**Four-wheeled programmable robot car for the classroom**

**Who and why**
- Pupils from about ten years old, learning to program and build. Schools order class sets from our dealers, who also stock spares.
- Mid-priced: cost matters, but so does repair in school with hand tools.
- 400 a year.

**What it does**
- Drives on hard indoor floors at 0.7 m/s or more and turns on the spot.
- Carries 0.25 kg on its rear, also up a 10° ramp.
- Finds obstacles from 5 cm to 3 m, ahead and to both sides, covering 180° within a second. A face shows pupils where it is looking.
- Detects a dark line and signals with a light.
- Runs for 3 hours of stop-start lessons and charges within 4.

**Limits**
- At most 250 mm long, 170 mm wide and 135 mm high; under 1 kg.
- At least 8 mm clear of the floor.
- Dry rooms, 10 to 35 °C.
- A wheel held by hand must not burn out a motor. The battery needs protection against overcharge and short circuit.

**Must fit**
- Toy construction parts: 4.8 mm holes on an 8 mm pitch.
- Arduino Uno R3 boards: 68.6 × 53.3 mm, with the standard header rows; USB reachable in use.
- Our 12 V mains adapter, 5.5 × 2.1 mm plug.
- Encoders of a later add-on kit, at the inner ends of the rear wheel shafts: two M2 screws each, 10 mm apart.
- Six further sensors or outputs, encoders included.

**Handling**
- Pupils remove the controller, the face and the add-on modules without tools.

**Our shop and suppliers**
- We have light machining, printing, sheet work and assembly benches. Regular suppliers cover moulding, casting, turning, extrusion, springs, coating, circuit boards and catalogue parts.

**Design reasoning**

**What the wheels must deliver**

I allow 0.85 kg for the car, so 1.10 kg loaded. The 10° ramp takes 10.8 N × 0.174 = 1.9 N. With 0.3 N of rolling drag, that is 2.2 N / 4 × 0.034 m = 0.019 N m a wheel on a 68 mm tyre.

Turning on the spot is harder, because the tyres scrub sideways. With a 123.5 mm track, a 110.6 mm wheelbase and friction of 0.7, each wheel needs up to 0.7 × 2.70 N × 55.3/61.75 × 0.034 m = 0.058 N m at the mean wheel load.

**Four driven wheels, no steering**

Steered front wheels can't turn the car on the spot. Driving only one pair doesn't work either. The idle pair scrubs at the full wheelbase, so each driven wheel would need 0.7 × 2.70 × 110.6/61.75 × 0.034 = 0.115 N m. Its tyre slips at 0.064.

So each wheel gets a 48:1 "TT" gearmotor, bought with its matching wheel. At 7.4 V it gives 240 rpm and 0.09 N m at stall. The top speed is π × 0.068 × 240/60 = 0.85 m/s, a few per cent less under load. The ramp is just within the 0.02 N m that the motor's fuse allows continuously at 20 °C. A turn is above that and below stall, so it is short duty.

**A steel spine between the motors**

The motors could bolt to a plastic tub, but a moulded one needs a tool that 400 a year hardly repays, and its threads wear with each repair. I use one channel of 1.52 mm stainless 304, open downward, 50.8 mm wide and 134 mm long. Motors, lid and base all screw into its tapped holes. It is laser-cut and folded, then drilled and tapped in a jig, so that the holes lie true across the bends.

The gearboxes stand outside it, with 2 mm side covers between. They end 2.5 mm short of the tyres. A loaded rear wheel carries about 3.7 N, 36 mm outside the flange. Over bolts 17.5 mm apart, that couple puts only 8 N on each.

**Plates instead of moulds**

All other body pieces are ABS sheet. The 2 mm floor, walls and covers are laser-cut. Plates with blind pockets or countersinks are routed, among them the 4 mm base and the 3 mm lid.

The 4 mm deck is a separate plate, cemented to the lid. Its through-cut windows thus become flat-bottomed recesses for the controller carrier and the nameplate.

The base is 220 × 124 mm, waisted to 92.6 mm between the wheels, which leaves 2.2 mm to each tyre. The payload sits 42 mm behind the rear screws. There 2.45 N × 42 mm on a section 79 × 4 mm gives 0.5 MPa.

Six bought hole beams lie on one 8 mm grid. Each is held by two M3 screws in brass inserts.

**Off by hand, back in the same place**

Snap hooks cut from flat sheet would bend at every removal, and screws need tools. Magnets of 6 mm do the job. Those in base and deck lie under mouths 0.5 mm deep in which the steel pins or inserts of the removable piece locate. Four in the lid hold the controller carrier by its steel pins, which its recess locates. Everything that lifts off carries only steel, so loose pieces don't snap together. But a child who swallows two magnets can be gravely injured, and in open pockets glue alone would keep them. So every magnet goes in from below, under a 0.5 mm lip left in the plate, and is closed in behind. The lip's mouth is 3.6 mm wide, in the lid 4.8 mm: the steel reaches the magnet through it, but the magnet can't get out. One of 3 mm would slip through. A 1 mm ABS plate does this under each end of the base, the lid does it for the deck, and 10 mm caps do it in the lid's underside. All are cemented on.

The base has four module seats on a 24 mm square. The line sensor and the lamp take the front two. The sensor hangs through the shelf on 5 mm spacers, 10 mm above the floor.

**One pair of eyes that turns**

An ultrasonic beam is about 30° wide, so fixed sensors would need six units for 180°. One HC-SR04 on a 9 g servo covers it, and its two transducers make the face. At 460°/s the sweep takes 0.4 s.

The head weighs about 20 g. Taken at a 25 mm radius and brought to speed in 0.05 s, it needs 0.002 N m. The servo is rated at 0.04.

The servo holder and the face are printed ABS: both are deep shapes at low volume. The eye patches are routed from 2 mm sheet.

**Three hours from two cells**

Two 18650 cells in series give 2 × 3.7 V × 2.6 Ah = 19.2 Wh, or 3.2 h at an average 6 W. They lie in a bought holder under the channel's web, 0.55 mm above the floor plate.

Four stalled motors on a full pack draw 4 × 8.4 V / 6.7 Ω = 5.0 A, and the 5 V rail adds 0.8 A. The pack plug therefore has two 3 A pins for each pole.

The charge board, in front of the cells, holds a 1 A charger, cell protection and a fuse. Its pack socket is live before that fuse, so slots in the web keep steel 1.8 mm from the solder tails. Each motor has a resettable fuse that holds 0.4 A and trips at 0.8 A.

The controller keeps the Uno outline, with its USB socket to the rear. An expansion board on its headers carries the motor bridges, the 5 V converter, ten three-pin ports and one four-pin port.

**Wires**

Battery and motor wires rise through a 20 × 9 mm slot at the rear of the lid, away from the USB plug. Clips on the flanges take the pull on all of them but the red lead from the switch. Every motor has its own plug, and notches in flange and cover let it out with its lead attached. Module leads run under the lid's overhang. The rangefinder's lead hangs in a loop long enough for the whole sweep.

**Building and opening it**

- The magnets are closed into base and lid first. Those in the deck are covered when it is cemented to the lid.
- The channel is built upside down: standoffs, charge board, lid, rear wall and harnesses first, then cell holder, covers and motors.
- The cells go in near the end. The pack plug is mated last, before the front wall.
- Four screws from below join this drive unit to floor and base. Deck, wheels, controller, head and modules follow.
- For service, once the module leads are unplugged, the same four screws free the drive unit, with cells and motor plugs facing the open side. A wheel pulls off to uncover the motor bolts. The lid screws lie under the controller carrier.

**Check against the brief**

- Size: met, 220 × 150 × 120 mm.
- Mass: about 850 g by estimate, to be weighed. Even a tenth more would stay under 1 kg.
- Speed: met at 7.4 V, about 0.83 m/s loaded. Below about 6.3 V, near the end of a charge, it drops under 0.7. Will the buyer accept that, or should the car stop there and lose some running time?
- Payload and ramp: open. The climb takes 0.019 N m against the 0.02 or so that the motor's fuse allows at 20 °C. At 35 °C such a fuse holds over a tenth less, so a long climb may trip it. A fuse that holds more yet still trips on a stall, or a stronger gearmotor, must be found before the warm-room test below.
- Turning on the spot: met for short turns, 0.058 N m against about 0.08 at stall with the fuse in line. Long spinning may trip the fuses; how long they allow must be measured.
- Obstacles: the head covers 180°. Turning takes 0.4 s, which leaves 0.6 s for settling and readings; the full scan within a second is to be tested. The sensor is rated for 2 cm to 4 m; its reach on the car is to be tested.
- Line and light: both fitted. The one line sensor sits 16 mm off centre, so it follows an edge; its signal at 10 mm is to be tested.
- Floor clearance: met, 10 mm at the line sensor.
- Running time: 3.2 h by calculation, a thin margin, to be tested.
- Charging: 2.6 h at 1 A plus the final taper, to be tested. A module in front of the socket must be lifted off first.
- Held wheel: a stall draws 7.4 V / 6.7 Ω = 1.1 A, but near the end of a charge, at 6.3 V, only 0.94 A, which a fuse that trips at 1 A may let pass. So each motor's fuse trips at 0.8 A, which a stall reaches down to 0.8 A × 6.7 Ω = 5.4 V. It should need no more than about 15 s at 1.1 A, and longer at 0.94 A; both are to be tested. Whether it still holds on the ramp in a warm room is to be tested too. A program that drives at less than 5.4/7.4 = 73% of full speed keeps a stall under 0.8 A, so a held motor may stay on; how hot it then gets must be measured.
- Battery protection: provided, to be tested.
- Construction parts and adapter: met in size, with 4.8 mm holes on an 8 mm pitch and a 5.5 × 2.1 mm socket. The buyer must confirm that the adapter gives 1 A.
- USB: the socket faces the open rear. Room for a plug beside the wires is to be tested.
- Uno boards: met. Outline, header rows and screw holes are the standard ones, so our own controller and a bought Uno fit the same carrier. Beside the ten-way strip a 4.7 mm M2.5 head would overlap the strip's end by 0.06 mm, so an M2 screw with a 4 mm head sits there and clears it by 0.3 mm.
- Encoders: holes and ports are provided, but room for the encoders isn't shown. The charge socket's tags sit 1.4 mm from the right rear shaft's inner end, and motor and battery wires pass under the holes. With the kit's encoder size in hand, socket and wires must be moved clear. The lid lies flat over the holes and leaves no room for a screw head or nut, so the four holes are tapped M2 in the steel web. The kit's screws may reach 1.5 mm into it, so that they end below the lid. Until encoders are fitted, the wheels run open loop.
- Further sensors and outputs: met, seven free three-pin ports.
- Removal by hand: provided. The magnets' hold against knocks, and how easily pupils lift the pieces off, are to be tested, and so is whether lips, magnets and cemented covers survive drops.
- Room temperature range: to be tested.
- Repair: met with hand tools for motors, wheels and cells. The eye patches are cemented on.
- Cost: not costed. Parts and shop hours must be priced before release.

design.py (build123d, millimetres) builds the pieces and their assembly, and ends with product, the parts list, where each made piece names the folder of its shop programs. Its other words: bodies: what moves as one, the first standing still; joins: how the copies of a body hold; joints: a tree, each at 0 in the pose drawn; rolls: how it runs on the floor; cables: drawn only; order: each copy with the way it comes from, and how far; show: about six seconds of the product at work; along: threaded on before the wire is fixed; in_place: wound, tied or threaded where it sits; carries: the load of its use; yearly: how many are made in a year; spec: the ratings, loads, sizes and flows of such a product; drives: what moves each axis; tools: tool points with their payload. Part 1 of 3:

FILE: design.py
"""OmegaBot: a four-wheel-drive classroom robot with a panning ultrasonic head. The front is toward -y."""
from copy import deepcopy
from math import cos, radians, sin, tan

from build123d import *


SIDES = (-1, 1)
LOW = (Align.CENTER, Align.CENTER, Align.MIN)
HIGH = (Align.CENTER, Align.CENTER, Align.MAX)


def corners(x, y):
    return [(i * x, j * y) for j in SIDES for i in SIDES]


# Axes
AXLE_Y, AXLE_Z, TRACK = 55.3, 34, 123.5
PAN_Y, PAN_POSE, PAN_SWEEP = -52, -25, 90

# Screws
M3, M3_CLEAR, M3_SINK, M3_CONE, M25, M25_CLEAR, M2, M2_CLEAR = 3, 3.4, 6.8, 1.86, 2.5, 2.7, 2, 2.2
M3_INSERT, M25_INSERT, M2_INSERT, INSERT_L = 4, 3.5, 3, 4  # holes for heat-set inserts
CLINCH_D, CLINCH_EDGE, STANDOFF_L = 4.2, 6, 4  # self-clinching M3 standoffs, hardened for stainless sheet, and the flat that they need round their centres
TAPPING_PILOT, PILOT_DEPTH = 1.35, 5.6  # for 1.7 x 6.5 tapping screws
EDGE_BREAK = 0.4

# Module seat: four magnets on a square, each under a mouth in which a steel insert of the module locates
SEAT_PITCH, SEAT_X, SHELF_Y = 24, 16, 93
MAGNET_D, MAGNET_H, GLUE_PLAY, SEAT_SINK, SEAT_MOUTH = 6, 2, 0.1, 0.5, 3.6
SHELF_PLATE, SHELF_PLATE_T = (68, 32, 3), 1  # no magnet can come out: a mouth narrower than itself above, a cemented plate, cap or the lid below
KEEPER_D, KEEPER_L = 3, 5  # the magnets stay on the chassis; what lifts off carries only steel: inserts and pins
STUD_D, STUD_L, STUD_MOUTH = 4, 4, 4.8  # the controller carrier's pins; their mouths leave the locating to its recess
SEAT_WINDOW = (50, 16, 6.5)
SEAT_MAGNETS = [(side * SEAT_X + x, y) for side in SIDES for x, y in corners(SEAT_PITCH / 2, SEAT_PITCH / 2)]
SHELF_MAGNETS = [(x, end * SHELF_Y + y) for end in SIDES for x, y in SEAT_MAGNETS]
DECK_MAGNETS = [(x, PAN_Y + y) for x, y in SEAT_MAGNETS]
CARRIER_MAGNETS = [(side * 24, y) for y in (-30.5, 47) for side in SIDES]

# Hole beams: the toy construction standard, 4.8 holes on an 8 pitch; all six lie on one grid, along and across the robot
BEAM_PITCH, BEAM_W, BEAM_H, BEAM_HOLE, BEAM_BORE, BEAM_BORE_H = 8, 7.4, 7.8, 4.8, 6.2, 0.8
SIDE_BEAM_X, CORNER_BEAM_X, CORNER_BEAM_Y = 7 * BEAM_PITCH, 5 * BEAM_PITCH, 12 * BEAM_PITCH
BEAM_SCREWS = corners(SIDE_BEAM_X, BEAM_PITCH) + corners(CORNER_BEAM_X, CORNER_BEAM_Y) + corners(CORNER_BEAM_X, CORNER_BEAM_Y - 2 * BEAM_PITCH)

# Base
BASE_Z, BASE_W, BASE_L, BASE_T, BASE_R = 16, 124, 220, 4, 20
WAIST_W, ARCH_FROM, ARCH_TO, ARCH_R, TIP_R = 92.6, 21.5, 90.3, 5, 4
BASE_WINDOW = (42, 80, 2)

# Body: floor, walls, side covers and lid
FLOOR_Z, FLOOR_T, FLOOR_WIDE, FLOOR_LONG = BASE_Z + BASE_T, 2, (92, 133, 2), (72, 143, 7)
BAY_Z, LID_Z = FLOOR_Z + FLOOR_T, 47.5
BAY_H = LID_Z - BAY_Z
LID_W, LID_L, LID_T, LID_R, LID_BEVEL = 73, 143, 3, 8, 0.8
MAGNET_CAP_D, MAGNET_CAP_T = 10, LID_T - SEAT_SINK - MAGNET_H
LID_SCREWS = corners(16.5, 31.5)
SLOT_Y, SLOT_L, SLOT_W = 59.5, 20, 9
WALL_Y, WALL_T, BODY_W = 68.5, 2, 54.8
TAB_X, TAB_W, TAB_PLAY = 19, 10, 0.4
NOTCH_X, NOTCH_W, NOTCH_H = 10, 4.6, 3.4
SWITCH_CUTOUT, JACK_X, JACK_THREAD = (19.2, 12.9), -17, 8  # KCD1 rocker; 5.5 x 2.1 panel socket
COVER_L, COVER_NOTCH = 134.4, (36, 38, 2)  # open at the lower edge, so that a motor comes off with its fuse, lead and plug

# Deck, nameplate and controller carrier
DECK_Z, DECK_W, DECK_L, DECK_T, DECK_R = LID_Z + LID_T, 70, 140, 4, 7
WELL_Y, WELL = 8.3, (58, 87.4, 4)
INLAY_PLAY, NAMEPLATE_T, CARRIER_T = 0.3, 2, 4

# Frame: a channel, open downward, with four feet turned in. Motors, base and lid screw into tapped holes; three threads strip at 3.9 kN, ten times what the plastic is clamped with
FRAME_T, FRAME_R, FRAME_L = 1.52, 1.52, 134
FRAME_W = BODY_W - 2 * WALL_T
FOOT_Y, FOOT_W, FOOT_TIP_X, RELIEF_W, RELIEF_H = 51, 13, 13, 2, 4.2
BASE_SCREWS = corners(17.5, FOOT_Y)
FLANGE_NOTCH, WEB_NOTCH = (57, 38, 3), (26, 46, 3)
SHAFT_HOLE, ENCODER_HOLE = 8, M2
ENCODER_MOUNTS = [(side * 17.5, y) for side in SIDES for y in (50, 60)]  # tapped M2, for the two encoders of the add-on kit; the basic kit has none
FLANGE_X, TONGUE_H = FRAME_W / 2 - FRAME_T, FLOOR_T - TAB_PLAY

# Wiring: all clips open toward the base
POWER_WIRE, MOTOR_WIRE, PACK_WIRE, THIN_WIRE = 1.8, 1.4, 1.3, 1.1
CLIP_Y, CLIP_Z, CLIP_L, CLIP_T, CLIP_GRIP = 41.5, 41.1, 6, 0.7, 0.2  # a clip on each flange takes the pull of the plugs above
RCY_SHROUD, RCY_SOCKET, RCY_MATED, RCY_PITCH = (4, 17, 7), (2.6, 13.5, 5.4), 22.5, 2.5  # JST RCY wire-to-wire pair, one for each motor
RCY_X, RCY_Y, RCY_Z, RCY_CLIP_Y = FRAME_W / 2 - CLIP_T - RCY_SHROUD[0] / 2, 27.5, 26.3, 23
FUSE_D, FUSE_T, FUSE_PITCH, FUSE_LEG, FUSE_X = 7.9, 3, 5.1, 0.5, -10.7  # resettable fuse on each motor
BLADE_X, BLADE, BLADE_ROOT, FLAG, FLAG_BARREL = 3.5, (0.8, 4.8, 6.1), 11, (3.4, 6.5, 11), 5.5  # 4.8 x 0.8 quick-connect tabs of the switch

# TT gearmotor, 48:1: origin on the shaft, +x toward the wheel, +y toward the motor
GEARBOX_T, GEARBOX_H, GEARBOX_NOSE, GEARBOX_END, NECK_END, NECK_T = 18.6, 22.4, 11.1, 24.8, 36.8, 16.2
CAN_D, CAN_T, CAN_END, CAP_END, BOSS_END = 20.2, 15.2, 45.5, 50.5, 52
STRAP_T, STRAP_W, HOOK_Y, TERMINAL_Y, TERMINAL_Z, TERMINAL, SEAM = 0.9, 11, 30, 48.3, 5.7, (2.4, 1.2, 0.3), 0.3
BOLT_Y, BOLT_Z, PEG_Y, PEG_D = 20.6, 8.75, 11, 4
SHAFT_D, SHAFT_FLATS, SHAFT_SHOULDER, SHAFT_GRIP, SHAFT_TAIL = 5.4, 3.7, 10.5, 8, 17.3
GEARBOX_X = (BODY_W + GEARBOX_T) / 2
MOTOR_BOLTS = [(y, AXLE_Z - BAY_Z + z) for y, z in corners(AXLE_Y - BOLT_Y, BOLT_Z)]
TONGUES = corners(FLANGE_X + FRAME_T / 2, AXLE_Y - BOLT_Y)

# Wheel, the tyred five-spoke one that is sold for the TT gearmotor: origin in the middle of the tyre, +z outboard
TYRE_R, TYRE_W, TYRE_WALL, TREAD_H, TREAD_PITCHES = AXLE_Z, 26.5, 1.8, 0.8, 22
CROWN_Z, CROWN_DROP, SIDEWALL_R = 7.5, 0.9, 27.7
CHEVRON_FROM, CHEVRON_TO, CHEVRON_SKEW, BLOCK_L, SHOULDER_FROM, SHOULDER_R = 1.1, 6.5, 3, 6, 8.3, 30.2
RIM_W, LIP_R, BEAD_R, RIB_R, BARREL_R = 25.5, 25.5, 24.3, 26, 22
BEAD_OUT, BEAD_IN, BEAD_SQUEEZE, RIB_W, FLANK = 11.5, 8.6, 0.9, 1.4, 0.15
SPOKES, SPOKE_ROOT, SPOKE_TIP, SPOKE_BACK, SPOKE_FACE, SPOKE_DROP, SPOKE_WALL = 5, 16.8, 4.6, 5, 12, 2, 1.5
STAR_R, CUP_R, CUP_FLOOR, DIMPLE_R, HUB_D, DRAFT = 10.8, 8.5, 2, 14.5, 8.6, 1.5
HUB_PRESS, CRUSH_R, CRUSH_Y = 0.2, 0.3, 1.2  # over the crush ribs
HUB_END = GEARBOX_X + SHAFT_SHOULDER - TRACK / 2

# Cell holder: origin on its back, +z toward the cells
CELL_D, CELL_L, CELL_X, CELL_BAY = 18.4, 65, 9.7, 18.7
TRAY, TRAY_FLOOR, TRAY_END, TRAY_SEAT, TRAY_SCREW_L = (41, 77, 15.2), 2.4, 2, 1.9, 5
CELL_Z = TRAY_FLOOR + CELL_BAY / 2
TRAY_SCREWS = corners(CELL_X, 27.8)
CONTACT_T, CONTACT_W, CONTACT_PRESS, TAG_L, STAKE_D, STAKE_Z = 0.3, 6, 0.3, 2, 1.4, CELL_Z + 1.8
RIBBON_Y, RIBBON_W, RIBBON_T, RIBBON_ARC = 18, 10, 0.1, 290
STANDOFF_Z = LID_Z - STANDOFF_L

# Boards. The controller has the Arduino Uno R3 outline and header rows; both stacked boards share one origin
PCB_T, PIN, PITCH, PLUG_GRIP, SPACER_H = 1.6, 0.64, 2.54, 0.03, 3
PIN_TAIL, PORT_TAIL, VH_TAIL, XH_TAIL = 3, 3.56, 3.7, 3.4  # solder tails, uncropped
STACK_Y, STACK = 13.3, (53.3, 68.6, 2)
CONTROLLER_Z = DECK_Z + CARRIER_T + SPACER_H
FEMALE_H, MALE_H = 8.5, 2 * PITCH  # pin strips with two insulators: the motor sockets' tails clear the controller's 11 high jack by 0.5
EXPANSION_Z = CONTROLLER_Z + PCB_T + FEMALE_H + MALE_H
CONTROLLER_SCREWS = [(-24.13, 20.33), (-19.05, -31.74), (8.89, -31.74), (24.13, 19.06)]  # the Uno's own places; the last, beside the ten-way strip, takes an M2 screw for its slimmer head
HEADER_X = 9.5 * PITCH
HEADERS = [(10, HEADER_X, 4.07), (8, HEADER_X, -20.31), (8, -HEADER_X, -2.53), (6, -HEADER_X, -22.85)]  # ways, x, y
PORT_X, PORT_Y, PORT_STEP, FRONT_PORT_Y, ENCODER_PORT_X = 19.2, 13.4, 11.8, -30.5, 11
PORTS = [(side * PORT_X, PORT_Y - k * PORT_STEP, side * 90) for side in SIDES for k in range(4)] + [(side * ENCODER_PORT_X, FRONT_PORT_Y, 0) for side in SIDES]  # x, y, turn
PORT_D, PORT_BASE, PORT_H, PLUG_H, PLUG_D = 5.8, 3.2, 11.7, 9.5, 4  # KK 254 friction-lock header
VH_PITCH, VH_PIN, VH_PLUG_H, MOTOR_SOCKETS = 3.96, 1.14, 11, [(-20.8, 28.1), (-10.2, 28.1)]  # JST VH
XT_AT, XT_PITCH, XT_BODY, XT_FROM, XT_PLUG_L = (2, 20.6), 5, (10, 9, 5.2), 4.1, 8  # XT30PW
XT_EARS = [(side * 5.5, 10) for side in SIDES]
XH_PITCH, XH_ENDS, XH_D, XH_H, XH_MATED, XH_Y = 2.5, 2.4, 5.8, 7, 9.8, -0.5  # JST XH
PORT_HOLE, HEADER_HOLE, VH_HOLE, XT_HOLE, LED_HOLE = 1.19, 1, 1.7, 1.9, 0.9
CHARGER_Y, CHARGER = -54, (45, 26, 2)
CHARGER_SCREWS = [(side * 16, FRAME_L / 2 - CLINCH_EDGE + CHARGER_Y) for side in SIDES]
PACK_WAYS, PACK_AT, INLET_WAYS, INLET_AT = 7, (0, 9), 2, (0, -8.5)  # the cells with their thermistor; the 12 V inlet
CHARGER_PAD_Y, OUTPUT_PAD_X = -7, 20
WEB_STANDOFFS = TRAY_SCREWS + [(x, CHARGER_Y - y) for x, y in CHARGER_SCREWS]
TAIL_SLOT_W = 4.5  # slots in the frame's web keep steel away from the tails of the charge board's sockets, where the pack is still unfused
TAIL_SLOTS = [((x, CHARGER_Y - y), (ways - 1) * XH_PITCH) for ways, (x, y) in ((PACK_WAYS, PACK_AT), (INLET_WAYS, INLET_AT))]  # middle, length between centres

# Shelf modules
MODULE, MODULE_PCB_T, MODULE_FOOT_T, MODULE_WINDOW, MODULE_WINDOW_Y, MODULE_PORT_Y = (30, 30, 3), 1, 2, (15, 20, 2), -2.5, -7  # the port's tails hang in the seat's window
MODULE_SCREWS = corners(SEAT_PITCH / 2, SEAT_PITCH / 2)
MODULE_Z, MODULE_SCREW_L, MODULE_INSERT_L = FLOOR_Z + MODULE_FOOT_T, 3, MODULE_FOOT_T + SEAT_SINK
LED_Y, LED_D, LED_H, LEAD = 3, 10, 13.5, 0.5
SENSOR, SENSOR_H, SENSOR_LENS, SENSOR_X, SENSOR_PEG, SENSOR_PEG_PITCH = (10.2, 5.8, 3.7), 7, 2.9, 2.75, 2.5, 3.8  # TCRT5000L
SENSOR_SPACER_D, SENSOR_DROP = 4.5, 5  # it hangs through the shelf, 10 above the floor

# Servo holder: origin on the pan axis, on the deck
HOLDER_Z, FLANGE, FLANGE_H, TOWER, TOWER_H = DECK_Z + DECK_T, (62, 30, 3), 6, (42, 16), 21.5
PRY_X, PRY_FOOT, PRY_TOP, PRY_H, PRY_DEPTH, PRY_R, TOWER_BLEND = 15.2, 14.5, 10, 3, 7.4, 1.5, 1.2
LEAD_WINDOW, LEAD_WINDOW_Z, SERVO_POCKET, PRINT_PLAY = (9, 8), 12, (24.4, 12.6), 0.25  # the pocket lets the servo in with its lead

# 9 g micro servo: origin on the shaft, under the ears
SERVO_L, SERVO_W, SERVO_X, SERVO_DOWN, SERVO_UP, TURRET_H = 22.5, 12, -5.25, 18.5, 4.5, 10.5
EARS_L, EAR_T, EAR_PITCH, SPLINE_D, SPLINE_TOP = 32.5, 2.5, 27.8, 4.9, 13.7
SERVO_Z = HOLDER_Z + TOWER_H
EAR_SCREWS = [(SERVO_X + side * EAR_PITCH / 2, 0) for side in SIDES]

# Head: origin on the pan axis, under the face
HEAD_Z, FACE_W, FACE_H, FACE_R, FACE_T, FACE_EDGE, FACE_BACK = SERVO_Z + 13.5, 53, 29, 11, 5, 2.5, -2.3
CHIN_T, CHIN_BACK, CHIN_R, HORN_SINK, HORN_SCREW_Z = 3.5, 8, 11, 1.2, 2.5
HORN_L, HORN_HUB, HORN_TIP, HORN_T, HORN_DROP = 30, 7, 4, 1.5, 2.5
EYE_X, EYE_Z, EYE_D, EYE_L, EYE_BORE = 13, FACE_H / 2, 16, 12, 13
RANGER, RANGER_Y, RANGER_PINS_Z, RANGER_PLUG_L, RANGER_HOLES = (45, 20), 0.8, 8, 12, corners(20.5, 8.25)  # HC-SR04
RANGER_SCREWS, RANGER_BOSS = RANGER_HOLES[::3], 4.4
CRYSTAL, CRYSTAL_H, CRYSTAL_Z, CRYSTAL_PLAY = (11.4, 4.7), 3.7, -7.5, 0.6  # HC-49/S can
PATCH_T, PATCH_BORE = 2, 16.3  # free on the can, cemented to the face
PATCH_LOBE, PATCH_LOBE_R, PATCH_TIP, PATCH_TIP_R, PATCH_BELLY = (7, 4.3), 11.5, (-8.5, -2.4), 3.8, 19.5


def row(ways, pitch=PITCH):
    """Pin places of one row along x."""
    return [((k - (ways - 1) / 2) * pitch, 0) for k in range(ways)]


# ---------------------------------------------------------------- chassis

def make_base():
    with BuildPart() as base:
        with BuildSketch() as plan:
            RectangleRounded(BASE_W, BASE_L, BASE_R)
            with Locations(*corners(WAIST_W / 2 + BASE_R, (ARCH_FROM + ARCH_TO) / 2)):
                RectangleRounded(2 * BASE_R, ARCH_TO - ARCH_FROM, ARCH_R, mode=Mode.SUBTRACT)
            fillet([v for v in plan.vertices() if abs(v.X) > BASE_W / 2 - 0.1], TIP_R)
            RectangleRounded(*BASE_WINDOW, mode=Mode.SUBTRACT)
            with Locations((0, -SHELF_Y), (0, SHELF_Y)):
                RectangleRounded(*SEAT_WINDOW, mode=Mode.SUBTRACT)
        extrude(amount=BASE_T)
        chamfer(base.faces().sort_by(Axis.Z)[-1].outer_wire().edges(), EDGE_BREAK)
        with Locations(Plane.XY.offset(BASE_T)):
            with Locations(*SHELF_MAGNETS):
                Hole(SEAT_MOUTH / 2, SEAT_SINK)
                with Locations((0, 0, -SEAT_SINK)):  # open below
                    Cylinder((MAGNET_D + GLUE_PLAY) / 2, BASE_T, align=HIGH, mode=Mode.SUBTRACT)
            with Locations(*BEAM_SCREWS):
                Hole(M3_INSERT / 2)
        with Locations(*[Plane((x, y, 0), z_dir=(0, 0, -1)) for x, y in BASE_SCREWS]):
            CounterSinkHole(M3_CLEAR / 2, M3_SINK / 2, counter_sink_angle=90)
    return base.part


def make_floor():
    with BuildPart() as floor:
        with BuildSketch():
            RectangleRounded(*FLOOR_WIDE)
            RectangleRounded(*FLOOR_LONG)
            with Locations(*corners(TAB_X, WALL_Y)):
                Rectangle(TAB_W + TAB_PLAY, WALL_T + TAB_PLAY, mode=Mode.SUBTRACT)
            with Locations(*TONGUES):
                Rectangle(FRAME_T + 2 * TAB_PLAY, TAB_W + 2 * TAB_PLAY, mode=Mode.SUBTRACT)
            with Locations(*BASE_SCREWS):
                Circle(M3_CLEAR / 2, mode=Mode.SUBTRACT)
        extrude(amount=FLOOR_T)
    return floor.part


def make_frame():
    outer = FRAME_R + FRAME_T
    with BuildPart() as frame:
        with BuildSketch(Plane.XZ):
            with Locations((0, BAY_H / 2)):
                RectangleRounded(FRAME_W, BAY_H, outer)
                RectangleRounded(FRAME_W - 2 * FRAME_T, BAY_H - 2 * FRAME_T, FRAME_R, mode=Mode.SUBTRACT)
            Rectangle(2 * FOOT_TIP_X, 2 * outer, mode=Mode.SUBTRACT)
        extrude(amount=FRAME_L / 2, both=True)
        # between the feet the flanges run straight down to the floor
        with Locations(*[(0, k * 2 * FOOT_Y) for k in (-1, 0, 1)]):
            Box(FRAME_W, 2 * FOOT_Y - FOOT_W, RELIEF_H, align=LOW, mode=Mode.SUBTRACT)
        with Locations(*[(side * (FRAME_W - FRAME_T) / 2, 0) for side in SIDES]):
            Box(FRAME_T, 2 * (FOOT_Y - RELIEF_W) - FOOT_W, RELIEF_H, align=LOW)
        with Locations(*TONGUES):  # they locate the floor, and leave 1.5 diameters of steel round the lower motor bolts
            Box(FRAME_T, TAB_W, TONGUE_H, align=HIGH)
        with BuildSketch(Plane.YZ):
            RectangleRounded(*FLANGE_NOTCH)
            with Locations((-AXLE_Y, AXLE_Z - BAY_Z), (AXLE_Y, AXLE_Z - BAY_Z)):
                Circle(SHAFT_HOLE / 2)
            with Locations(*MOTOR_BOLTS):
                Circle(M3 / 2)
        extrude(amount=FRAME_W, both=True, mode=Mode.SUBTRACT)
        with BuildSketch(Plane.XY.offset(BAY_H)):
            with Locations((0, FRAME_L / 2)):
                RectangleRounded(*WEB_NOTCH)
            with Locations(*ENCODER_MOUNTS):
                Circle(ENCODER_HOLE / 2)
            with Locations(*LID_SCREWS):
                Circle(M3 / 2)
            with Locations(*WEB_STANDOFFS):
                Circle(CLINCH_D / 2)
            for middle, length in TAIL_SLOTS:
                with Locations(middle):
                    SlotCenterToCenter(length, TAIL_SLOT_W)
        extrude(amount=-FRAME_T, mode=Mode.SUBTRACT)
        with Locations(*BASE_SCREWS):
            Cylinder(M3 / 2, FRAME_T, align=LOW, mode=Mode.SUBTRACT)
    return frame.part


def make_side_cover():
    with BuildPart() as cover:
        with BuildSketch():
            with Locations((0, BAY_H / 2)):
                Rectangle(COVER_L, BAY_H)
            RectangleRounded(*COVER_NOTCH, mode=Mode.SUBTRACT)
            with Locations((0, AXLE_Z - BAY_Z)):
                with Locations((-AXLE_Y, 0), (AXLE_Y, 0)):
                    Circle(SHAFT_HOLE / 2, mode=Mode.SUBTRACT)
                with Locations((PEG_Y - AXLE_Y, 0), (AXLE_Y - PEG_Y, 0)):
                    Circle((PEG_D + TAB_PLAY) / 2, mode=Mode.SUBTRACT)
            with Locations(*MOTOR_BOLTS):
                Circle(M3_CLEAR / 2, mode=Mode.SUBTRACT)
        extrude(amount=WALL_T)
    return cover.part


def wall_outline():
    """An end wall with two tabs for the floor and two for the lid."""
    with BuildSketch() as outline:
        Rectangle(BODY_W, BAY_H, align=(Align.CENTER, Align.MIN))
        with Locations(*[(side * TAB_X, TAB_PLAY - FLOOR_T) for side in SIDES]):
            Rectangle(TAB_W, FLOOR_T + BAY_H + LID_T - 2 * TAB_PLAY, align=(Align.CENTER, Align.MIN))
    return outline.sketch


def make_front_wall():
    with BuildPart() as wall:
        with BuildSketch():
            add(wall_outline())
            with Locations((-NOTCH_X, BAY_H), (NOTCH_X, BAY_H)):
                Rectangle(NOTCH_W, 2 * NOTCH_H, mode=Mode.SUBTRACT)
        extrude(amount=WALL_T)
    return wall.part


def make_rear_wall():
    with BuildPart() as wall:
        with BuildSketch():
            add(wall_outline())
            with Locations((0, AXLE_Z - BAY_Z)):
                Rectangle(*SWITCH_CUTOUT, mode=Mode.SUBTRACT)
                with Locations((JACK_X, 0)):
                    Circle((JACK_THREAD + TAB_PLAY) / 2, mode=Mode.SUBTRACT)
        extrude(amount=WALL_T)
    return wall.part


def make_lid():
    with BuildPart() as lid:
        with BuildSketch():
            RectangleRounded(LID_W, LID_L, LID_R)
            with Locations((0, SLOT_Y)):
                SlotOverall(SLOT_L, SLOT_W, mode=Mode.SUBTRACT)
            with Locations(*corners(TAB_X, WALL_Y)):
                SlotCenterToCenter(TAB_W, WALL_T + TAB_PLAY, mode=Mode.SUBTRACT)
        extrude(amount=LID_T)
        chamfer(lid.faces().sort_by(Axis.Z)[-1].outer_wire().edges(), LID_BEVEL)
        with Locations(Plane.XY.offset(LID_T)):
            with Locations(*CARRIER_MAGNETS):
                Hole(STUD_MOUTH / 2, SEAT_SINK)
                with Locations((0, 0, -LID_T)):  # open below, with a seat for the cap
                    Cylinder((MAGNET_D + GLUE_PLAY) / 2, LID_T - SEAT_SINK, align=LOW, mode=Mode.SUBTRACT)
                    Cylinder((MAGNET_CAP_D + GLUE_PLAY) / 2, MAGNET_CAP_T, align=LOW, mode=Mode.SUBTRACT)
            with Locations(*LID_SCREWS):
                CounterSinkHole(M3_CLEAR / 2, M3_SINK / 2, counter_sink_angle=90)
    return lid.part


def make_deck():
    with BuildPart() as deck:
        with BuildSketch() as plan:
            RectangleRounded(DECK_W, DECK_L, DECK_R)
            with Locations((0, PAN_Y)):
                RectangleRounded(*SEAT_WINDOW, mode=Mode.SUBTRACT)
            with Locations((0, WELL_Y)):
                RectangleRounded(*WELL, mode=Mode.SUBTRACT)
            with Locations((0, SLOT_Y - SLOT_W / 2)):
                RectangleRounded(SLOT_L, 2 * SLOT_W, SLOT_W / 2, mode=Mode.SUBTRACT)
            fillet([v for v in plan.vertices() if abs(v.X) < SLOT_L and abs(v.Y - WELL_Y - WELL[1] / 2) < 0.01], WELL[2] - 1)
        extrude(amount=DECK_T)
        chamfer(deck.faces().sort_by(Axis.Z)[-1].outer_wire().edges(), EDGE_BREAK)
        with Locations(Plane.XY.offset(DECK_T)), Locations(*DECK_MAGNETS):
            Hole(SEAT_MOUTH / 2, SEAT_SINK)
            with Locations((0, 0, -SEAT_SINK)):  # open below, where the lid closes it
                Cylinder((MAGNET_D + GLUE_PLAY) / 2, DECK_T, align=HIGH, mode=Mode.SUBTRACT)
    return deck.part


def inlay(window):
    """Sizes of a plate that drops into a window of the deck."""
    return window[0] - 2 * INLAY_PLAY, window[1] - 2 * INLAY_PLAY, window[2] - INLAY_PLAY


def make_nameplate():
    with BuildPart() as plate:
        with BuildSketch():
            RectangleRounded(*inlay(SEAT_WINDOW))
        extrude(amount=NAMEPLATE_T)
    return plate.part


def make_shelf_plate():
    """Closes in the magnets of one shelf, from below."""
    with BuildPart() as plate:
        with BuildSketch():
            RectangleRounded(*SHELF_PLATE)
            RectangleRounded(*SEAT_WINDOW, mode=Mode.SUBTRACT)
        extrude(amount=SHELF_PLATE_T)
    return plate.part


def make_magnet_cap():
    """Closes in a magnet of the lid, from below."""
    with BuildPart() as cap:
        Cylinder(MAGNET_CAP_D / 2, MAGNET_CAP_T, align=LOW)
    return cap.part


def make_carrier():
    with BuildPart() as carrier:
        with BuildSketch():
            with Locations((0, WELL_Y)):
                RectangleRounded(*inlay(WELL))
        extrude(amount=CARRIER_T)
        chamfer(carrier.faces().sort_by(Axis.Z)[0].edges(), EDGE_BREAK)
        with Locations(*CARRIER_MAGNETS):
            Cylinder((STUD_D + GLUE_PLAY) / 2, STUD_L - SEAT_SINK, align=LOW, mode=Mode.SUBTRACT)
        with Locations((0, STACK_Y)), Locations(*CONTROLLER_SCREWS[:3]):
            Hole(M25_INSERT / 2)
        with Locations((0, STACK_Y)), Locations(CONTROLLER_SCREWS[3]):
            Hole(M2_INSERT / 2)
    return carrier.part


def beam(holes, bars, cross=()):
    """A hole beam: holes and the ends of its bars are counted in pitches."""
    spots = lambda places: [(i * BEAM_PITCH, j * BEAM_PITCH) for i, j in places]
    with BuildPart() as part:
        with BuildSketch():
            for bar in bars:
                SlotArc(Edge.make_line(*spots(bar)), BEAM_W)
        extrude(amount=BEAM_H)
        with BuildSketch(Plane.XY, Plane.XY.offset(BEAM_H)):
            for bar in bars:
                SlotArc(Edge.make_line(*spots(bar)), BEAM_BORE)
            with Locations(*spots([*holes, *cross])):
                Circle(BEAM_W / 2, mode=Mode.SUBTRACT)
            with Locations(*spots(holes)):
                Circle(BEAM_BORE / 2)
        extrude(amount=BEAM_BORE_H, both=True, mode=Mode.SUBTRACT)
        with BuildSketch():
            with Locations(*spots(holes)):
                Circle(BEAM_HOLE / 2)
            for spot in spots(cross):
                with Locations(spot):
                    Rectangle(BEAM_HOLE, 1.8)
                    Rectangle(1.8, BEAM_HOLE)
        extrude(amount=BEAM_H, mode=Mode.SUBTRACT)
    return part.part


def make_straight_beam():
    return beam([(0, j) for j in range(-2, 3)], [((0, -2), (0, 2))])


def make_angled_beam():
    return beam([(1, 0), (0, 0), (0, -1), (0, -2)], [((0, 0), (1, 0)), ((0, 0), (0, -3))], [(0, -3)])


# ---------------------------------------------------------------- wheel drive

def flatted(diameter, flats):
    """A circle with two flats across x."""
    with BuildSketch() as section:
        Circle(diameter / 2)
        Rectangle(flats, diameter, mode=Mode.INTERSECT)
    return section.sketch


def along_motor(y):
    return Plane((0, y, 0), x_dir=(1, 0, 0), z_dir=(0, 1, 0))


def make_gearbox():
    with BuildPart() as gearbox:
        with Locations((0, (GEARBOX_END - GEARBOX_NOSE) / 2, 0)):
            Box(GEARBOX_T, GEARBOX_NOSE + GEARBOX_END, GEARBOX_H)
        fillet(gearbox.edges().filter_by(Axis.X).group_by(Axis.Y)[0], 4)
        extrude(along_motor(GEARBOX_END) * flatted(GEARBOX_H, NECK_T), NECK_END - GEARBOX_END)
        extrude(along_motor(GEARBOX_END + 1) * flatted(CAN_D, CAN_T), NECK_END, mode=Mode.SUBTRACT)
        with BuildSketch(Plane.YZ):  # seam of the two shell halves
            with Locations((GEARBOX_END, 0)):
                Rectangle(2 * (GEARBOX_END + GEARBOX_NOSE), GEARBOX_H)
                RectangleRounded(2 * (GEARBOX_END + GEARBOX_NOSE - SEAM), GEARBOX_H - 2 * SEAM, 4 - SEAM, mode=Mode.SUBTRACT)
            with Locations((-GEARBOX_NOSE, 0)):
                Rectangle(2, 5, mode=Mode.SUBTRACT)
        extrude(amount=SEAM / 2, both=True, mode=Mode.SUBTRACT)
        with Locations((0, -GEARBOX_NOSE - 2.5, 0)):  # nose lug
            Box(2.4, 5, 5)
            Cylinder(1.4, 2.4, rotation=(0, 90, 0), mode=Mode.SUBTRACT)
        with Locations(*[(side * (NECK_T + GEARBOX_T) / 4, HOOK_Y, 0) for side in SIDES]):  # strap hooks
            Box((GEARBOX_T - NECK_T) / 2, 3, 5)
        with Locations(Plane.YZ):
            with Locations((PEG_Y, 0, -GEARBOX_T / 2)):
                Cylinder(PEG_D / 2, 1.8, align=HIGH)
            with Locations((BOLT_Y, -BOLT_Z), (BOLT_Y, BOLT_Z)):
                Hole(M3 / 2 + 0.1)
            Hole(SHAFT_D / 2 + 0.05)
            Cylinder(8.5, 3.2, mode=Mode.SUBTRACT)  # room of the output gear
    return gearbox.part


def make_motor_can():
    with BuildPart() as can:
        extrude(along_motor(GEARBOX_END + 1) * flatted(CAN_D, CAN_T), CAN_END - GEARBOX_END - 1)
    return can.part


def make_motor_cap():
    with BuildPart() as cap:
        extrude(along_motor(CAN_END) * flatted(CAN_D, CAN_T), CAP_END - CAN_END)
        fillet(cap.faces().sort_by(Axis.Y)[-1].edges(), 1.5)
        with Locations(along_motor(CAP_END)):
            Cylinder(5, BOSS_END - CAP_END, align=LOW)
        with Locations(*[(-CAN_T / 2, TERMINAL_Y, side * TERMINAL_Z) for side in SIDES]):  # solder tags
            Box(*TERMINAL)
    return cap.part


def make_motor_fuse():
    """In the gearmotor's coordinates. One leg is bent over onto a tag; the other takes the red wire."""
    top = TERMINAL_Z + TERMINAL[2] / 2 + FUSE_LEG
    with BuildPart() as fuse:
        with Locations((FUSE_X, TERMINAL_Y - FUSE_PITCH / 2, 0)):
            Cylinder(FUSE_D / 2, FUSE_T, rotation=(0, 90, 0))
            fillet(fuse.edges().filter_by(GeomType.CIRCLE), 1)
            with Locations((0, -FUSE_PITCH / 2), (0, FUSE_PITCH / 2)):
                Box(FUSE_LEG, FUSE_LEG, top, align=LOW)
        with Locations((FUSE_X, TERMINAL_Y, top)):
            Box(-FUSE_X - CAN_T / 2 - 0.3, FUSE_LEG, FUSE_LEG, align=(Align.MIN, Align.CENTER, Align.MAX))
    return fuse.part


def make_motor_strap():
    start = HOOK_Y - 3.5
    with BuildPart() as strap:
        with BuildSketch():
            with Locations((0, start)):
                Rectangle(NECK_T + 2 * STRAP_T, BOSS_END + STRAP_T - start, align=(Align.CENTER, Align.MIN))
                Rectangle(NECK_T, BOSS_END - start, align=(Align.CENTER, Align.MIN), mode=Mode.SUBTRACT)
        extrude(amount=STRAP_W / 2, both=True)
        bends = strap.edges().filter_by(Axis.Z).group_by(Axis.Y)
        fillet(bends[-1] + bends[-2], 2.5)
        with Locations((0, HOOK_Y, 0)):
            Box(2 * GEARBOX_T, 3, 5, mode=Mode.SUBTRACT)
    return strap.part


def make_motor_shaft():
    with BuildPart() as shaft:
        Cylinder(SHAFT_D / 2, 2 * SHAFT_SHOULDER)
        Cylinder(8, 3)  # output gear
        extrude(Plane.XY.offset(-SHAFT_TAIL) * flatted(SHAFT_D, SHAFT_FLATS), SHAFT_TAIL + SHAFT_SHOULDER + SHAFT_GRIP)
        chamfer(shaft.faces().sort_by(Axis.Z)[-1].edges(), EDGE_BREAK)
    return shaft.part


def star():
    """Outline of the five spokes."""
    with BuildSketch() as outline:
        with PolarLocations(0, SPOKES):
            Polygon((0, -SPOKE_ROOT / 2), (BARREL_R + 1, -SPOKE_TIP / 2), (BARREL_R + 1, SPOKE_TIP / 2), (0, SPOKE_ROOT / 2), align=None)
        fillet([v for v in outline.vertices() if Vector(v).length < STAR_R + 2], 3.5)
    return outline.sketch


def dish(drop):
    """What lies under the spokes' dished face, lowered by drop."""
    with BuildPart() as under:
        with BuildSketch(Plane.XZ):
            Polygon((0, 0), (BEAD_R, 0), (BEAD_R, SPOKE_FACE - SPOKE_DROP - drop), (STAR_R, SPOKE_FACE - drop), (0, SPOKE_FACE - drop), align=None)
        revolve()
    return under.part


def make_rim():
    half, lean = RIM_W / 2, tan(radians(DRAFT))
    flank = [(BEAD_R, BEAD_IN - RIB_W - FLANK), (RIB_R, BEAD_IN - RIB_W), (RIB_R, BEAD_IN - FLANK), (BEAD_R, BEAD_IN), (BEAD_R, BEAD_OUT), (LIP_R, BEAD_OUT + FLANK), (LIP_R, half)]
    with BuildPart() as rim:
        # spokes, cored from behind
        extrude(Plane.XY.offset(SPOKE_BACK) * star(), half - SPOKE_BACK, taper=DRAFT)
        add(dish(0), mode=Mode.INTERSECT)
        with BuildPart(mode=Mode.SUBTRACT):
            with BuildSketch(Plane.XY.offset(SPOKE_BACK)), PolarLocations(0, SPOKES):
                root, tip = [(r, (SPOKE_ROOT + (SPOKE_TIP - SPOKE_ROOT) * r / (BARREL_R + 1)) / 2 - SPOKE_WALL - 0.2) for r in (CUP_R + 2, BARREL_R - 0.2)]
                Polygon((root[0], -root[1]), (tip[0], -tip[1]), tip, root, align=None)
            extrude(amount=half - SPOKE_BACK, taper=DRAFT)
            add(dish(SPOKE_WALL + 0.5), mode=Mode.INTERSECT)
        # barrel with a channel for each bead, and the hub in its cup
        with BuildSketch(Plane.XZ):
            Polygon(*[(r, -z) for r, z in reversed(flank)], *flank, (LIP_R - 1.6, half), (LIP_R - 1.8, half - 1.2), (BARREL_R + 0.2, half - 2.2),
                    (BARREL_R, SPOKE_BACK), (BARREL_R + 1, -half), align=None)
            Polygon((0, HUB_END), (HUB_D / 2, HUB_END), (HUB_D / 2 + 0.3, SPOKE_BACK - CUP_FLOOR), (CUP_R + 0.6, SPOKE_BACK - CUP_FLOOR), (CUP_R + 1.4, SPOKE_BACK),
                    (0, SPOKE_BACK), align=None)
        revolve()
        with BuildSketch(Plane.XZ):
            Polygon((0, SPOKE_BACK + 2.5), (4.4, SPOKE_BACK + 2.5), (4.8, SPOKE_BACK), (CUP_R - 0.4, SPOKE_BACK), (CUP_R, SPOKE_FACE), (0, SPOKE_FACE), align=None)
        revolve(mode=Mode.SUBTRACT)
        with Locations((0, 0, SPOKE_BACK)), PolarLocations(6.4, SPOKES, 180):  # dummy wheel nuts
            Cone(0.8, 0.6, 1.2, align=LOW)
        with Locations((0, 0, SPOKE_FACE - 1.2)), PolarLocations(DIMPLE_R, SPOKES):
            Cone(0.5, 0.8, 1.2, align=LOW, mode=Mode.SUBTRACT)
        # socket for the gearmotor's flatted shaft, with a lead-in, six crush ribs, and the cored hub behind it
        extrude(Plane.XY.offset(HUB_END) * flatted(SHAFT_D, SHAFT_FLATS), SHAFT_GRIP + 0.2, mode=Mode.SUBTRACT)
        chamfer(rim.faces().sort_by(Axis.Z)[0].inner_wires()[0].edges(), EDGE_BREAK)
        with BuildSketch(Plane.XY.offset(HUB_END + 1)):
            with Locations(*corners((SHAFT_FLATS - HUB_PRESS) / 2 + CRUSH_R, CRUSH_Y), *[(0, side * ((SHAFT_D - HUB_PRESS) / 2 + CRUSH_R)) for side in SIDES]):
                Circle(CRUSH_R)
        extrude(amount=SHAFT_GRIP)
        with Locations((0, 0, HUB_END + SHAFT_GRIP)):
            Cone(1.75, 1.75 - lean * 12, 12, align=LOW, mode=Mode.SUBTRACT)
    return rim.part


def crown(radius, inset=0):
    """Half of the tyre's curve from its middle over the shoulder, inside a BuildLine; returns the end on the sidewall."""
    top = TangentArc((radius - inset, 0), (radius - inset - CROWN_DROP, CROWN_Z - inset / 3), tangent=(0, 1))
    return TangentArc(top @ 1, (SIDEWALL_R + radius - TYRE_R + TREAD_H, TYRE_W / 2 - inset), tangent=top % 1) @ 1


def make_tyre():
    carcass_r, heel = TYRE_R - TREAD_H, BEAD_OUT + FLANK
    with BuildPart() as blocks:  # one pitch of the tread: a chevron and two shoulder blocks
        with BuildSketch(Plane.YZ.offset(SHOULDER_R - 1)):
            lead, half = CHEVRON_SKEW / 2, BLOCK_L / 2
            for side in SIDES:
                Polygon(*[(lead - half, side * CHEVRON_FROM), (lead + half, side * CHEVRON_FROM), (half - lead, side * CHEVRON_TO), (-half - lead, side * CHEVRON_TO)][::side], align=None)
                with Locations((-lead, side * (CROWN_Z + TYRE_W / 4))):
                    Rectangle(BLOCK_L, TYRE_W / 2)
        extrude(amount=TYRE_R - SHOULDER_R + 2)
        with BuildSketch(Plane.YZ):
            with BuildLine():
                Line(crown(TYRE_R), crown(carcass_r, TYRE_WALL / 2))
                Line((TYRE_R, 0), (carcass_r - TYRE_WALL / 2, 0))
            make_face()
            Polygon((SHOULDER_R, CROWN_Z - 0.5), (TYRE_R, CROWN_Z - 0.5), (TYRE_R, SHOULDER_FROM + 0.8), (SHOULDER_R + 0.8, SHOULDER_FROM - 0.7), align=None, mode=Mode.SUBTRACT)  # the groove between chevron and shoulder
            mirror(about=Plane.XZ)
            Rectangle(2 * SHOULDER_R, 2 * TYRE_W, mode=Mode.SUBTRACT)
        revolve(mode=Mode.INTERSECT)
    with BuildPart() as tyre:
        with BuildSketch(Plane.XZ):
            with BuildLine():
                Polyline(crown(carcass_r), (LIP_R + 0.1, RIM_W / 2), (LIP_R + 0.1, heel), (BEAD_R - BEAD_SQUEEZE, BEAD_OUT), (BEAD_R - BEAD_SQUEEZE, BEAD_IN), (RIB_R - 0.4, BEAD_IN),
                         (RIB_R + 0.4, BEAD_OUT - 0.7), crown(carcass_r, TYRE_WALL))
                mirror(about=Plane.XZ)
            make_face()
        revolve()
        add([place * deepcopy(blocks.part) for place in PolarLocations(0, TREAD_PITCHES).locations])
    return tyre.part


# ---------------------------------------------------------------- supply

def make_cell_holder():
    with BuildPart() as holder:
        Box(*TRAY, align=LOW)
        fillet(holder.edges().filter_by(Axis.Z), 1.5)
        with Locations((-CELL_X, 0, CELL_Z), (CELL_X, 0, CELL_Z)):
            Cylinder(CELL_BAY / 2, TRAY[1] - 2 * TRAY_END, rotation=(90, 0, 0), mode=Mode.SUBTRACT)
        with Locations((0, 0, TRAY_SEAT)), Locations(*TRAY_SCREWS):
            Cylinder(M3_SINK / 2, 2, align=LOW, mode=Mode.SUBTRACT)
            CounterSinkHole(M3_CLEAR / 2, M3_SINK / 2, counter_sink_angle=90)
        with Locations(*[(side * TRAY[0] / 2, y, CELL_Z - 3) for side in SIDES for y in (-20, 20)]):  # finger gaps leave a springy clip between them
            Box(6, 24, 10, align=LOW, mode=Mode.SUBTRACT)
        with Locations(*[Plane((x, y, STAKE_Z), z_dir=(0, y, 0)) for x, y in corners(CELL_X, TRAY[1] / 2)]):  # pegs, melted over the contacts
            Cylinder(STAKE_D / 2, CONTACT_T, align=LOW)
            with Locations((0, 0, CONTACT_T)):
                Cone(STAKE_D - 0.2, STAKE_D / 2, 0.5, align=LOW)
    return holder.part


def contact(places, tag_x):
    """Leaf contacts on the holder's +y end wall, with a solder tag outside."""
    wall, top = TRAY[1] / 2 - TRAY_END, TRAY[2]
    inner, outer, nose = wall - CONTACT_T / 2, TRAY[1] / 2 + CONTACT_T / 2, CELL_L / 2 - CONTACT_PRESS + CONTACT_T / 2
    with BuildPart() as leaf:
        for x in places:
            with BuildSketch(Plane.YZ.offset(x)):
                with BuildLine():
                    path = Polyline((outer, CELL_Z - 2), (outer, top + CONTACT_T / 2), (inner, top + CONTACT_T / 2), (nose, CELL_Z + 0.5), (nose, CELL_Z - 0.5), (nose + 1.5, CELL_Z - 4))
                    offset(path, CONTACT_T / 2, kind=Kind.INTERSECTION)
                make_face()
            extrude(amount=CONTACT_W / 2, both=True)
        with Locations((0, outer, CELL_Z)):
            Box(max(places) - min(places) + CONTACT_W, CONTACT_T, 4)
            with Locations((tag_x, TAG_L / 2 - CONTACT_T / 2, 0)):
                Box(2.5, TAG_L, CONTACT_T)
        with Locations(*[(x, outer, STAKE_Z) for x in places]):
            Cylinder(STAKE_D / 2, CONTACT_T, rotation=(90, 0, 0), mode=Mode.SUBTRACT)
    return leaf.part


def make_cell_contact():
    return contact([0], 0)


def make_cell_link():
    return contact([-CELL_X, CELL_X], -CELL_X)


def make_cell():
    with BuildPart() as cell:
        Cylinder(CELL_D / 2, CELL_L - 1.2, align=LOW)
        chamfer(cell.edges().filter_by(GeomType.CIRCLE), EDGE_BREAK)
        Cylinder(3.3, CELL_L, align=LOW)
    return cell.part


def make_ribbon():
    """Origin on the cell's axis. It is stuck to the holder's middle rib, runs behind the cell and folds over it: a pull lifts the cell's end out."""
    with BuildPart() as ribbon:
        with BuildSketch(Plane.XZ):
            with Locations((RIBBON_T - CELL_BAY / 2, 0)):
                Rectangle(RIBBON_T, RIBBON_W, align=(Align.MAX, Align.CENTER))
        revolve(revolution_arc=RIBBON_ARC)
    return ribbon.part


def make_thermistor():
    with BuildPart() as bead:
        Box(2.2, 6, 2, align=LOW)
        fillet(bead.edges().group_by(Axis.Z)[-1], 0.8)
    return bead.part


def make_wire_clip():
    """Origin on its adhesive back, under the thick wire; +x away from the frame, +z toward its mouth. The arm closes on one thick and two thin wires."""
    thick, thin, top = CLIP_T + POWER_WIRE - CLIP_GRIP, CLIP_T + MOTOR_WIRE - CLIP_GRIP, POWER_WIRE + 2 * MOTOR_WIRE + 0.5
    with BuildPart() as clip:
        with BuildSketch(Plane.XZ):
            Polygon((0, -CLIP_T), (thick + CLIP_T, -CLIP_T), (thick + CLIP_T, POWER_WIRE), (thin + CLIP_T, top), (thin, top), (thin, POWER_WIRE), (thick, POWER_WIRE - 0.6), (thick, 0),
                    (CLIP_T, 0), (CLIP_T, top), (0, top), align=None)
        extrude(amount=CLIP_L / 2, both=True)
    return clip.part


def make_plug_clip():
    """Origin in the middle of the plug that it holds; its adhesive back is toward +x, its mouth toward -z."""
    thick, _, high = RCY_SHROUD
    with BuildPart() as clip:
        with BuildSketch(Plane.XZ):
            with Locations((0, high / 2 + CLIP_T)):
                Rectangle(thick + 2 * CLIP_T, high + 2 * CLIP_T, align=(Align.CENTER, Align.MAX))
            Rectangle(thick, high, mode=Mode.SUBTRACT)
            Polygon((0.4 - thick / 2, -high / 2), (-thick / 2, -high / 2 - CLIP_T), (thick / 2, -high / 2 - CLIP_T), (thick / 2, -high / 2), align=None, mode=Mode.SUBTRACT)  # leaves a barb with a lead-in
        extrude(amount=CLIP_L / 2, both=True)
    return clip.part


def keyed_bar(size, play=0):
    """The section of an RCY housing, in the XZ plane; two bevelled corners key it."""
    with BuildSketch(Plane.XZ) as section:
        Rectangle(size[0] - play, size[2] - play)
        chamfer(section.vertices().group_by(Axis.X)[0], 0.6)
    return section.sketch


def make_motor_lead_plug():
    """Origin where the wires leave, the mouth toward -y."""
    with BuildPart() as plug:
        Box(*RCY_SHROUD, align=(Align.CENTER, Align.MAX, Align.CENTER))
        extrude(Pos(0, RCY_SOCKET[1] - RCY_MATED) * keyed_bar(RCY_SOCKET, PLUG_GRIP), RCY_MATED, dir=(0, -1, 0), mode=Mode.SUBTRACT)
    return plug.part


def make_harness_socket():
    """In the coordinates of the plug that it mates with."""
    with BuildPart() as socket:
        extrude(Pos(0, -RCY_MATED) * keyed_bar(RCY_SOCKET), RCY_SOCKET[1], dir=(0, 1, 0))
    return socket.part


def make_switch_terminal():
    """An insulated flag receptacle: origin at the root of its tab, the wire's barrel toward -y."""
    with BuildPart() as terminal:
        Box(*FLAG, align=HIGH)
        with Locations((0, 0, FLAG[0] / 2 - FLAG[2])):
            Box(FLAG[0], FLAG_BARREL, FLAG[0], align=(Align.CENTER, Align.MAX, Align.CENTER))
        Box(BLADE[0] - PLUG_GRIP, BLADE[1] - PLUG_GRIP, BLADE[2] + 0.4, align=HIGH, mode=Mode.SUBTRACT)
    return terminal.part


def make_switch():
    with BuildPart() as switch:
        Box(21, 15, 2, align=LOW)
        Box(19, 12.7, BLADE_ROOT, align=HIGH)
        with BuildSketch(Plane.XZ):  # rocker
            Polygon((-8.3, 2), (8.3, 2), (8.3, 5.1), (0, 3.4), (-8.3, 3), align=None)
        extrude(amount=5, both=True)
        with BuildSketch(Plane.XZ):  # snap wings
            Polygon((-9.5, -7), (9.5, -7), (10.1, -WALL_T), (-10.1, -WALL_T), align=None)
        extrude(amount=2, both=True)
        with Locations((-BLADE_X, 0, -BLADE_ROOT), (BLADE_X, 0, -BLADE_ROOT)):
            Box(*BLADE, align=HIGH)
    return switch.part


def make_jack():
    with BuildPart() as jack:
        Cylinder(5, 7, align=HIGH)
        Cylinder(JACK_THREAD / 2, 5, align=LOW)
        with Locations((0, 0, -4)):
            Cylinder(2.85, 9, align=LOW, mode=Mode.SUBTRACT)
            Cylinder(1, 8, align=LOW)
        with Locations((0, 0, -7), (0, 3.5, -7)):
            Box(2, 0.4, 3.5, align=HIGH)
    return jack.part


def make_jack_nut():
    with BuildPart() as nut:
        with BuildSketch():
            RegularPolygon(5, 6, major_radius=False, rotation=30)
            Circle(JACK_THREAD / 2, mode=Mode.SUBTRACT)
        extrude(amount=2)
    return nut.part


# ---------------------------------------------------------------- boards and connectors

def placed(pins, x, y, turn=0):
    return [(x + u * cos(radians(turn)), y + u * sin(radians(turn))) for u, _ in pins]


HEADER_PINS = [pin for ways, x, y in HEADERS for pin in placed(row(ways), x, y, 90)]


def board(outline, *holes, thickness=PCB_T):
    """A bare board; holes are (diameter, places)."""
    with BuildPart() as pcb:
        with BuildSketch():
            RectangleRounded(*outline)
            for diameter, places in holes:
                with Locations(*places):
                    Circle(diameter / 2, mode=Mode.SUBTRACT)
        extrude(amount=thickness)
    return pcb.part


def make_controller_board():
    return board(STACK, (M25_CLEAR, CONTROLLER_SCREWS), (HEADER_HOLE, HEADER_PINS))


def make_expansion_board():
    return board(STACK, (HEADER_HOLE, HEADER_PINS + [(XT_AT[0] + x, XT_AT[1] + y) for x, y in XT_EARS]), (XT_HOLE, placed(row(2, XT_PITCH), *XT_AT)),
                 (PORT_HOLE, [pin for port in PORTS for pin in placed(row(3), *port)] + placed(row(4), 0, FRONT_PORT_Y)),
                 (VH_HOLE, [pin for at in MOTOR_SOCKETS for pin in placed(row(2, VH_PITCH), *at)]))


def make_charge_board():
    return board(CHARGER, (3.2, CHARGER_SCREWS), (HEADER_HOLE, placed(row(PACK_WAYS, XH_PITCH), *PACK_AT) + placed(row(INLET_WAYS, XH_PITCH), *INLET_AT)))


def make_led_board():
    return board(MODULE, (M2_CLEAR, MODULE_SCREWS), (PORT_HOLE, placed(row(3), 0, MODULE_PORT_Y)), (LED_HOLE, placed(row(2), 0, LED_Y)), thickness=MODULE_PCB_T)


def make_line_board():
    return board(MODULE, (M2_CLEAR, MODULE_SCREWS), (PORT_HOLE, placed(row(3), 0, MODULE_PORT_Y)), (SENSOR_PEG, placed(row(2, SENSOR_PEG_PITCH), 0, 0, 90)),
                 (HEADER_HOLE, corners(SENSOR_X, PITCH / 2)), thickness=MODULE_PCB_T)


def make_module_foot():
    with BuildPart() as foot:
        with BuildSketch():
            RectangleRounded(*MODULE)
            with Locations((0, MODULE_WINDOW_Y)):
                RectangleRounded(*MODULE_WINDOW, mode=Mode.SUBTRACT)
            with Locations(*MODULE_SCREWS):
                Circle(M2_INSERT / 2, mode=Mode.SUBTRACT)
        extrude(amount=MODULE_FOOT_T)
    return foot.part


def make_led():
    with BuildPart() as led:
        Cylinder(LED_D / 2, LED_H, align=LOW)
        fillet(led.edges().sort_by(Axis.Z)[-1], LED_D / 2 - 0.2)
        Cylinder(LED_D / 2 + 0.5, 2, align=LOW)
        with Locations(*row(2)):
            Box(LEAD, LEAD, PIN_TAIL, align=HIGH)
    return led.part


def make_line_sensor():
    """Origin on its back, the lenses toward +z, the infrared diode at the bevelled end."""
    with BuildPart() as sensor:
        with Locations((-SENSOR_X + 0.5, 0), (SENSOR_X - 0.5, 0)):
            Cylinder(SENSOR_LENS / 2, SENSOR_H - 0.6, align=LOW)
        fillet(sensor.edges().group_by(Axis.Z)[-1], SENSOR_LENS / 2 - 0.2)
        with BuildSketch() as plan:
            Rectangle(*SENSOR[:2])
            chamfer(plan.vertices().group_by(Axis.X)[-1], 1.6)
        extrude(amount=SENSOR[2])
        Box(0.8, SENSOR_LENS + 1, SENSOR_H, align=LOW)  # light barrier
        with Locations(*corners(SENSOR_X, PITCH / 2)):
            Box(LEAD, LEAD, SENSOR_DROP + MODULE_PCB_T + 1, align=HIGH)
    return sensor.part


def make_sensor_spacer():
    with BuildPart() as spacer:
        Cylinder(SENSOR_SPACER_D / 2, SENSOR_DROP, align=HIGH)
        with Locations((0, -PITCH / 2), (0, PITCH / 2)):
            Hole(LED_HOLE / 2)
    return spacer.part


def lock_header(ways, pitch=PITCH, pin=PIN, depth=PORT_D, tail=PORT_TAIL):
    """An upright header with its locking wall toward +y."""
    with BuildPart() as header:
        Box(ways * pitch, depth, PORT_BASE, align=LOW)
        with Locations((0, depth / 2 - 0.45, 0)):
            Box((ways - 1) * pitch + 0.4, 0.9, PORT_H, align=LOW)
        fillet(header.edges().filter_by(Axis.Y).group_by(Axis.Z)[-1], 0.6)
        with Locations(*[(x, side * depth / 2) for x, _ in row(ways, pitch) for side in SIDES]):
            Box(1.2, 1.2, 0.9, align=LOW, mode=Mode.SUBTRACT)
        with Locations((0, 0, -tail)), Locations(*row(ways, pitch)):
            Box(pin, pin, tail + PORT_H - 1, align=LOW)
    return header.part

def lock_plug(ways, pitch=PITCH, pin=PIN, depth=PLUG_D, height=PLUG_H):
    """Its plug; the two ribs toward +y straddle the header's wall, so that it goes on one way only."""
    with BuildPart() as plug:
        Box(ways * pitch, depth, height, align=LOW)
        with Locations(*[(side * (ways * pitch / 2 - 0.35), depth / 2) for side in SIDES]):
            Box(0.7, 1.6, height, align=LOW)
        with Locations(*row(ways, pitch)):
            Box(pin - PLUG_GRIP, pin - PLUG_GRIP, PORT_H - PORT_BASE - 0.5, align=LOW, mode=Mode.SUBTRACT)
            with Locations((0, -depth / 2, 1.5)):  # windows for the contacts' barbs
                Box(1, 1.2, 2.8, align=LOW, mode=Mode.SUBTRACT)
    return plug.part


def make_port():
    return lock_header(3)


def make_ranger_port():
    return lock_header(4)


def make_motor_socket():
    return lock_header(2, VH_PITCH, VH_PIN, 7.4, VH_TAIL)


def make_lead_plug():
    return lock_plug(3)


def make_ranger_plug():
    return lock_plug(4, height=RANGER_PLUG_L)


def make_motor_plug():
    return lock_plug(2, VH_PITCH, VH_PIN, 5.6, VH_PLUG_H)


def female_header(ways):
    with BuildPart() as header:
        Box(ways * PITCH, 2.5, FEMALE_H, align=LOW)
        with Locations(*row(ways)):
            Box(0.6, 0.4, PIN_TAIL, align=HIGH)
            with Locations((0, 0, FEMALE_H)):
                Box(PIN - PLUG_GRIP, PIN - PLUG_GRIP, 6.5, align=HIGH, mode=Mode.SUBTRACT)
    return header.part


def male_header(ways):
    with BuildPart() as header:
        Box(ways * PITCH, 2.5, MALE_H, align=HIGH)
        with Locations((0, 0, PIN_TAIL)), Locations(*row(ways)):
            Box(PIN, PIN, PIN_TAIL + MALE_H + 6, align=HIGH)
    return header.part


def make_power_inlet():
    width, length, height = XT_BODY
    with BuildPart() as inlet:
        with Locations((0, XT_FROM + length / 2, 0)):
            Box(*XT_BODY, align=LOW)
        with Locations((0, XT_FROM + length, height / 2)):
            Box(width - 1.6 - PLUG_GRIP, 12, height - 1.6 - PLUG_GRIP, mode=Mode.SUBTRACT)
        with Locations(*row(2, XT_PITCH)):
            with Locations((0, 0, -PIN_TAIL)):
                Cylinder(0.8, PIN_TAIL + height / 2 + 1, align=LOW)
            with Locations((0, XT_FROM / 2, height / 2)):
                Box(2, XT_FROM + 2, 1.6)
        with BuildSketch():  # ears, each with a solder pin
            with Locations((0, XT_EARS[0][1])):
                SlotCenterToCenter(2 * XT_EARS[1][0] + 0.3, 2)
            Rectangle(width - 1, 3 * length, mode=Mode.SUBTRACT)
        extrude(amount=2)
        with Locations(*XT_EARS):
            Cylinder(0.4, PIN_TAIL, align=HIGH)
    return inlet.part


def make_power_plug():
    width, length, height = XT_BODY
    with BuildPart() as plug:
        with Locations((0, XT_FROM + length, height / 2)):
            Box(width - 1.6, 12, height - 1.6)
            with Locations((0, XT_PLUG_L / 2, 0)):
                Box(width, XT_PLUG_L, height)
        chamfer(plug.edges().filter_by(Axis.Y).group_by(Axis.X)[-1], 1)  # the keyed side
    return plug.part


def xh_header(ways):
    length = ways * XH_PITCH + XH_ENDS
    with BuildPart() as socket:
        with Locations((0, XH_Y, 0)):
            Box(length, XH_D, XH_H, align=LOW)
            with Locations((0, 0, 2)):
                Box(length - 1.6 - PLUG_GRIP, XH_D - 1.6 - PLUG_GRIP, XH_H, align=LOW, mode=Mode.SUBTRACT)
        with Locations(*row(ways, XH_PITCH)):
            Box(PIN, PIN, XH_TAIL, align=HIGH)
    return socket.part


def xh_plug(ways):
    length = ways * XH_PITCH + XH_ENDS
    with BuildPart() as plug:
        with Locations((0, XH_Y, 2)):
            Box(length - 1.6, XH_D - 1.6, XH_MATED - 2, align=LOW)
        with Locations((0, XH_Y, XH_MATED)):
            Box(length, XH_D - 1.6, 0.8, align=HIGH)
    return plug.part
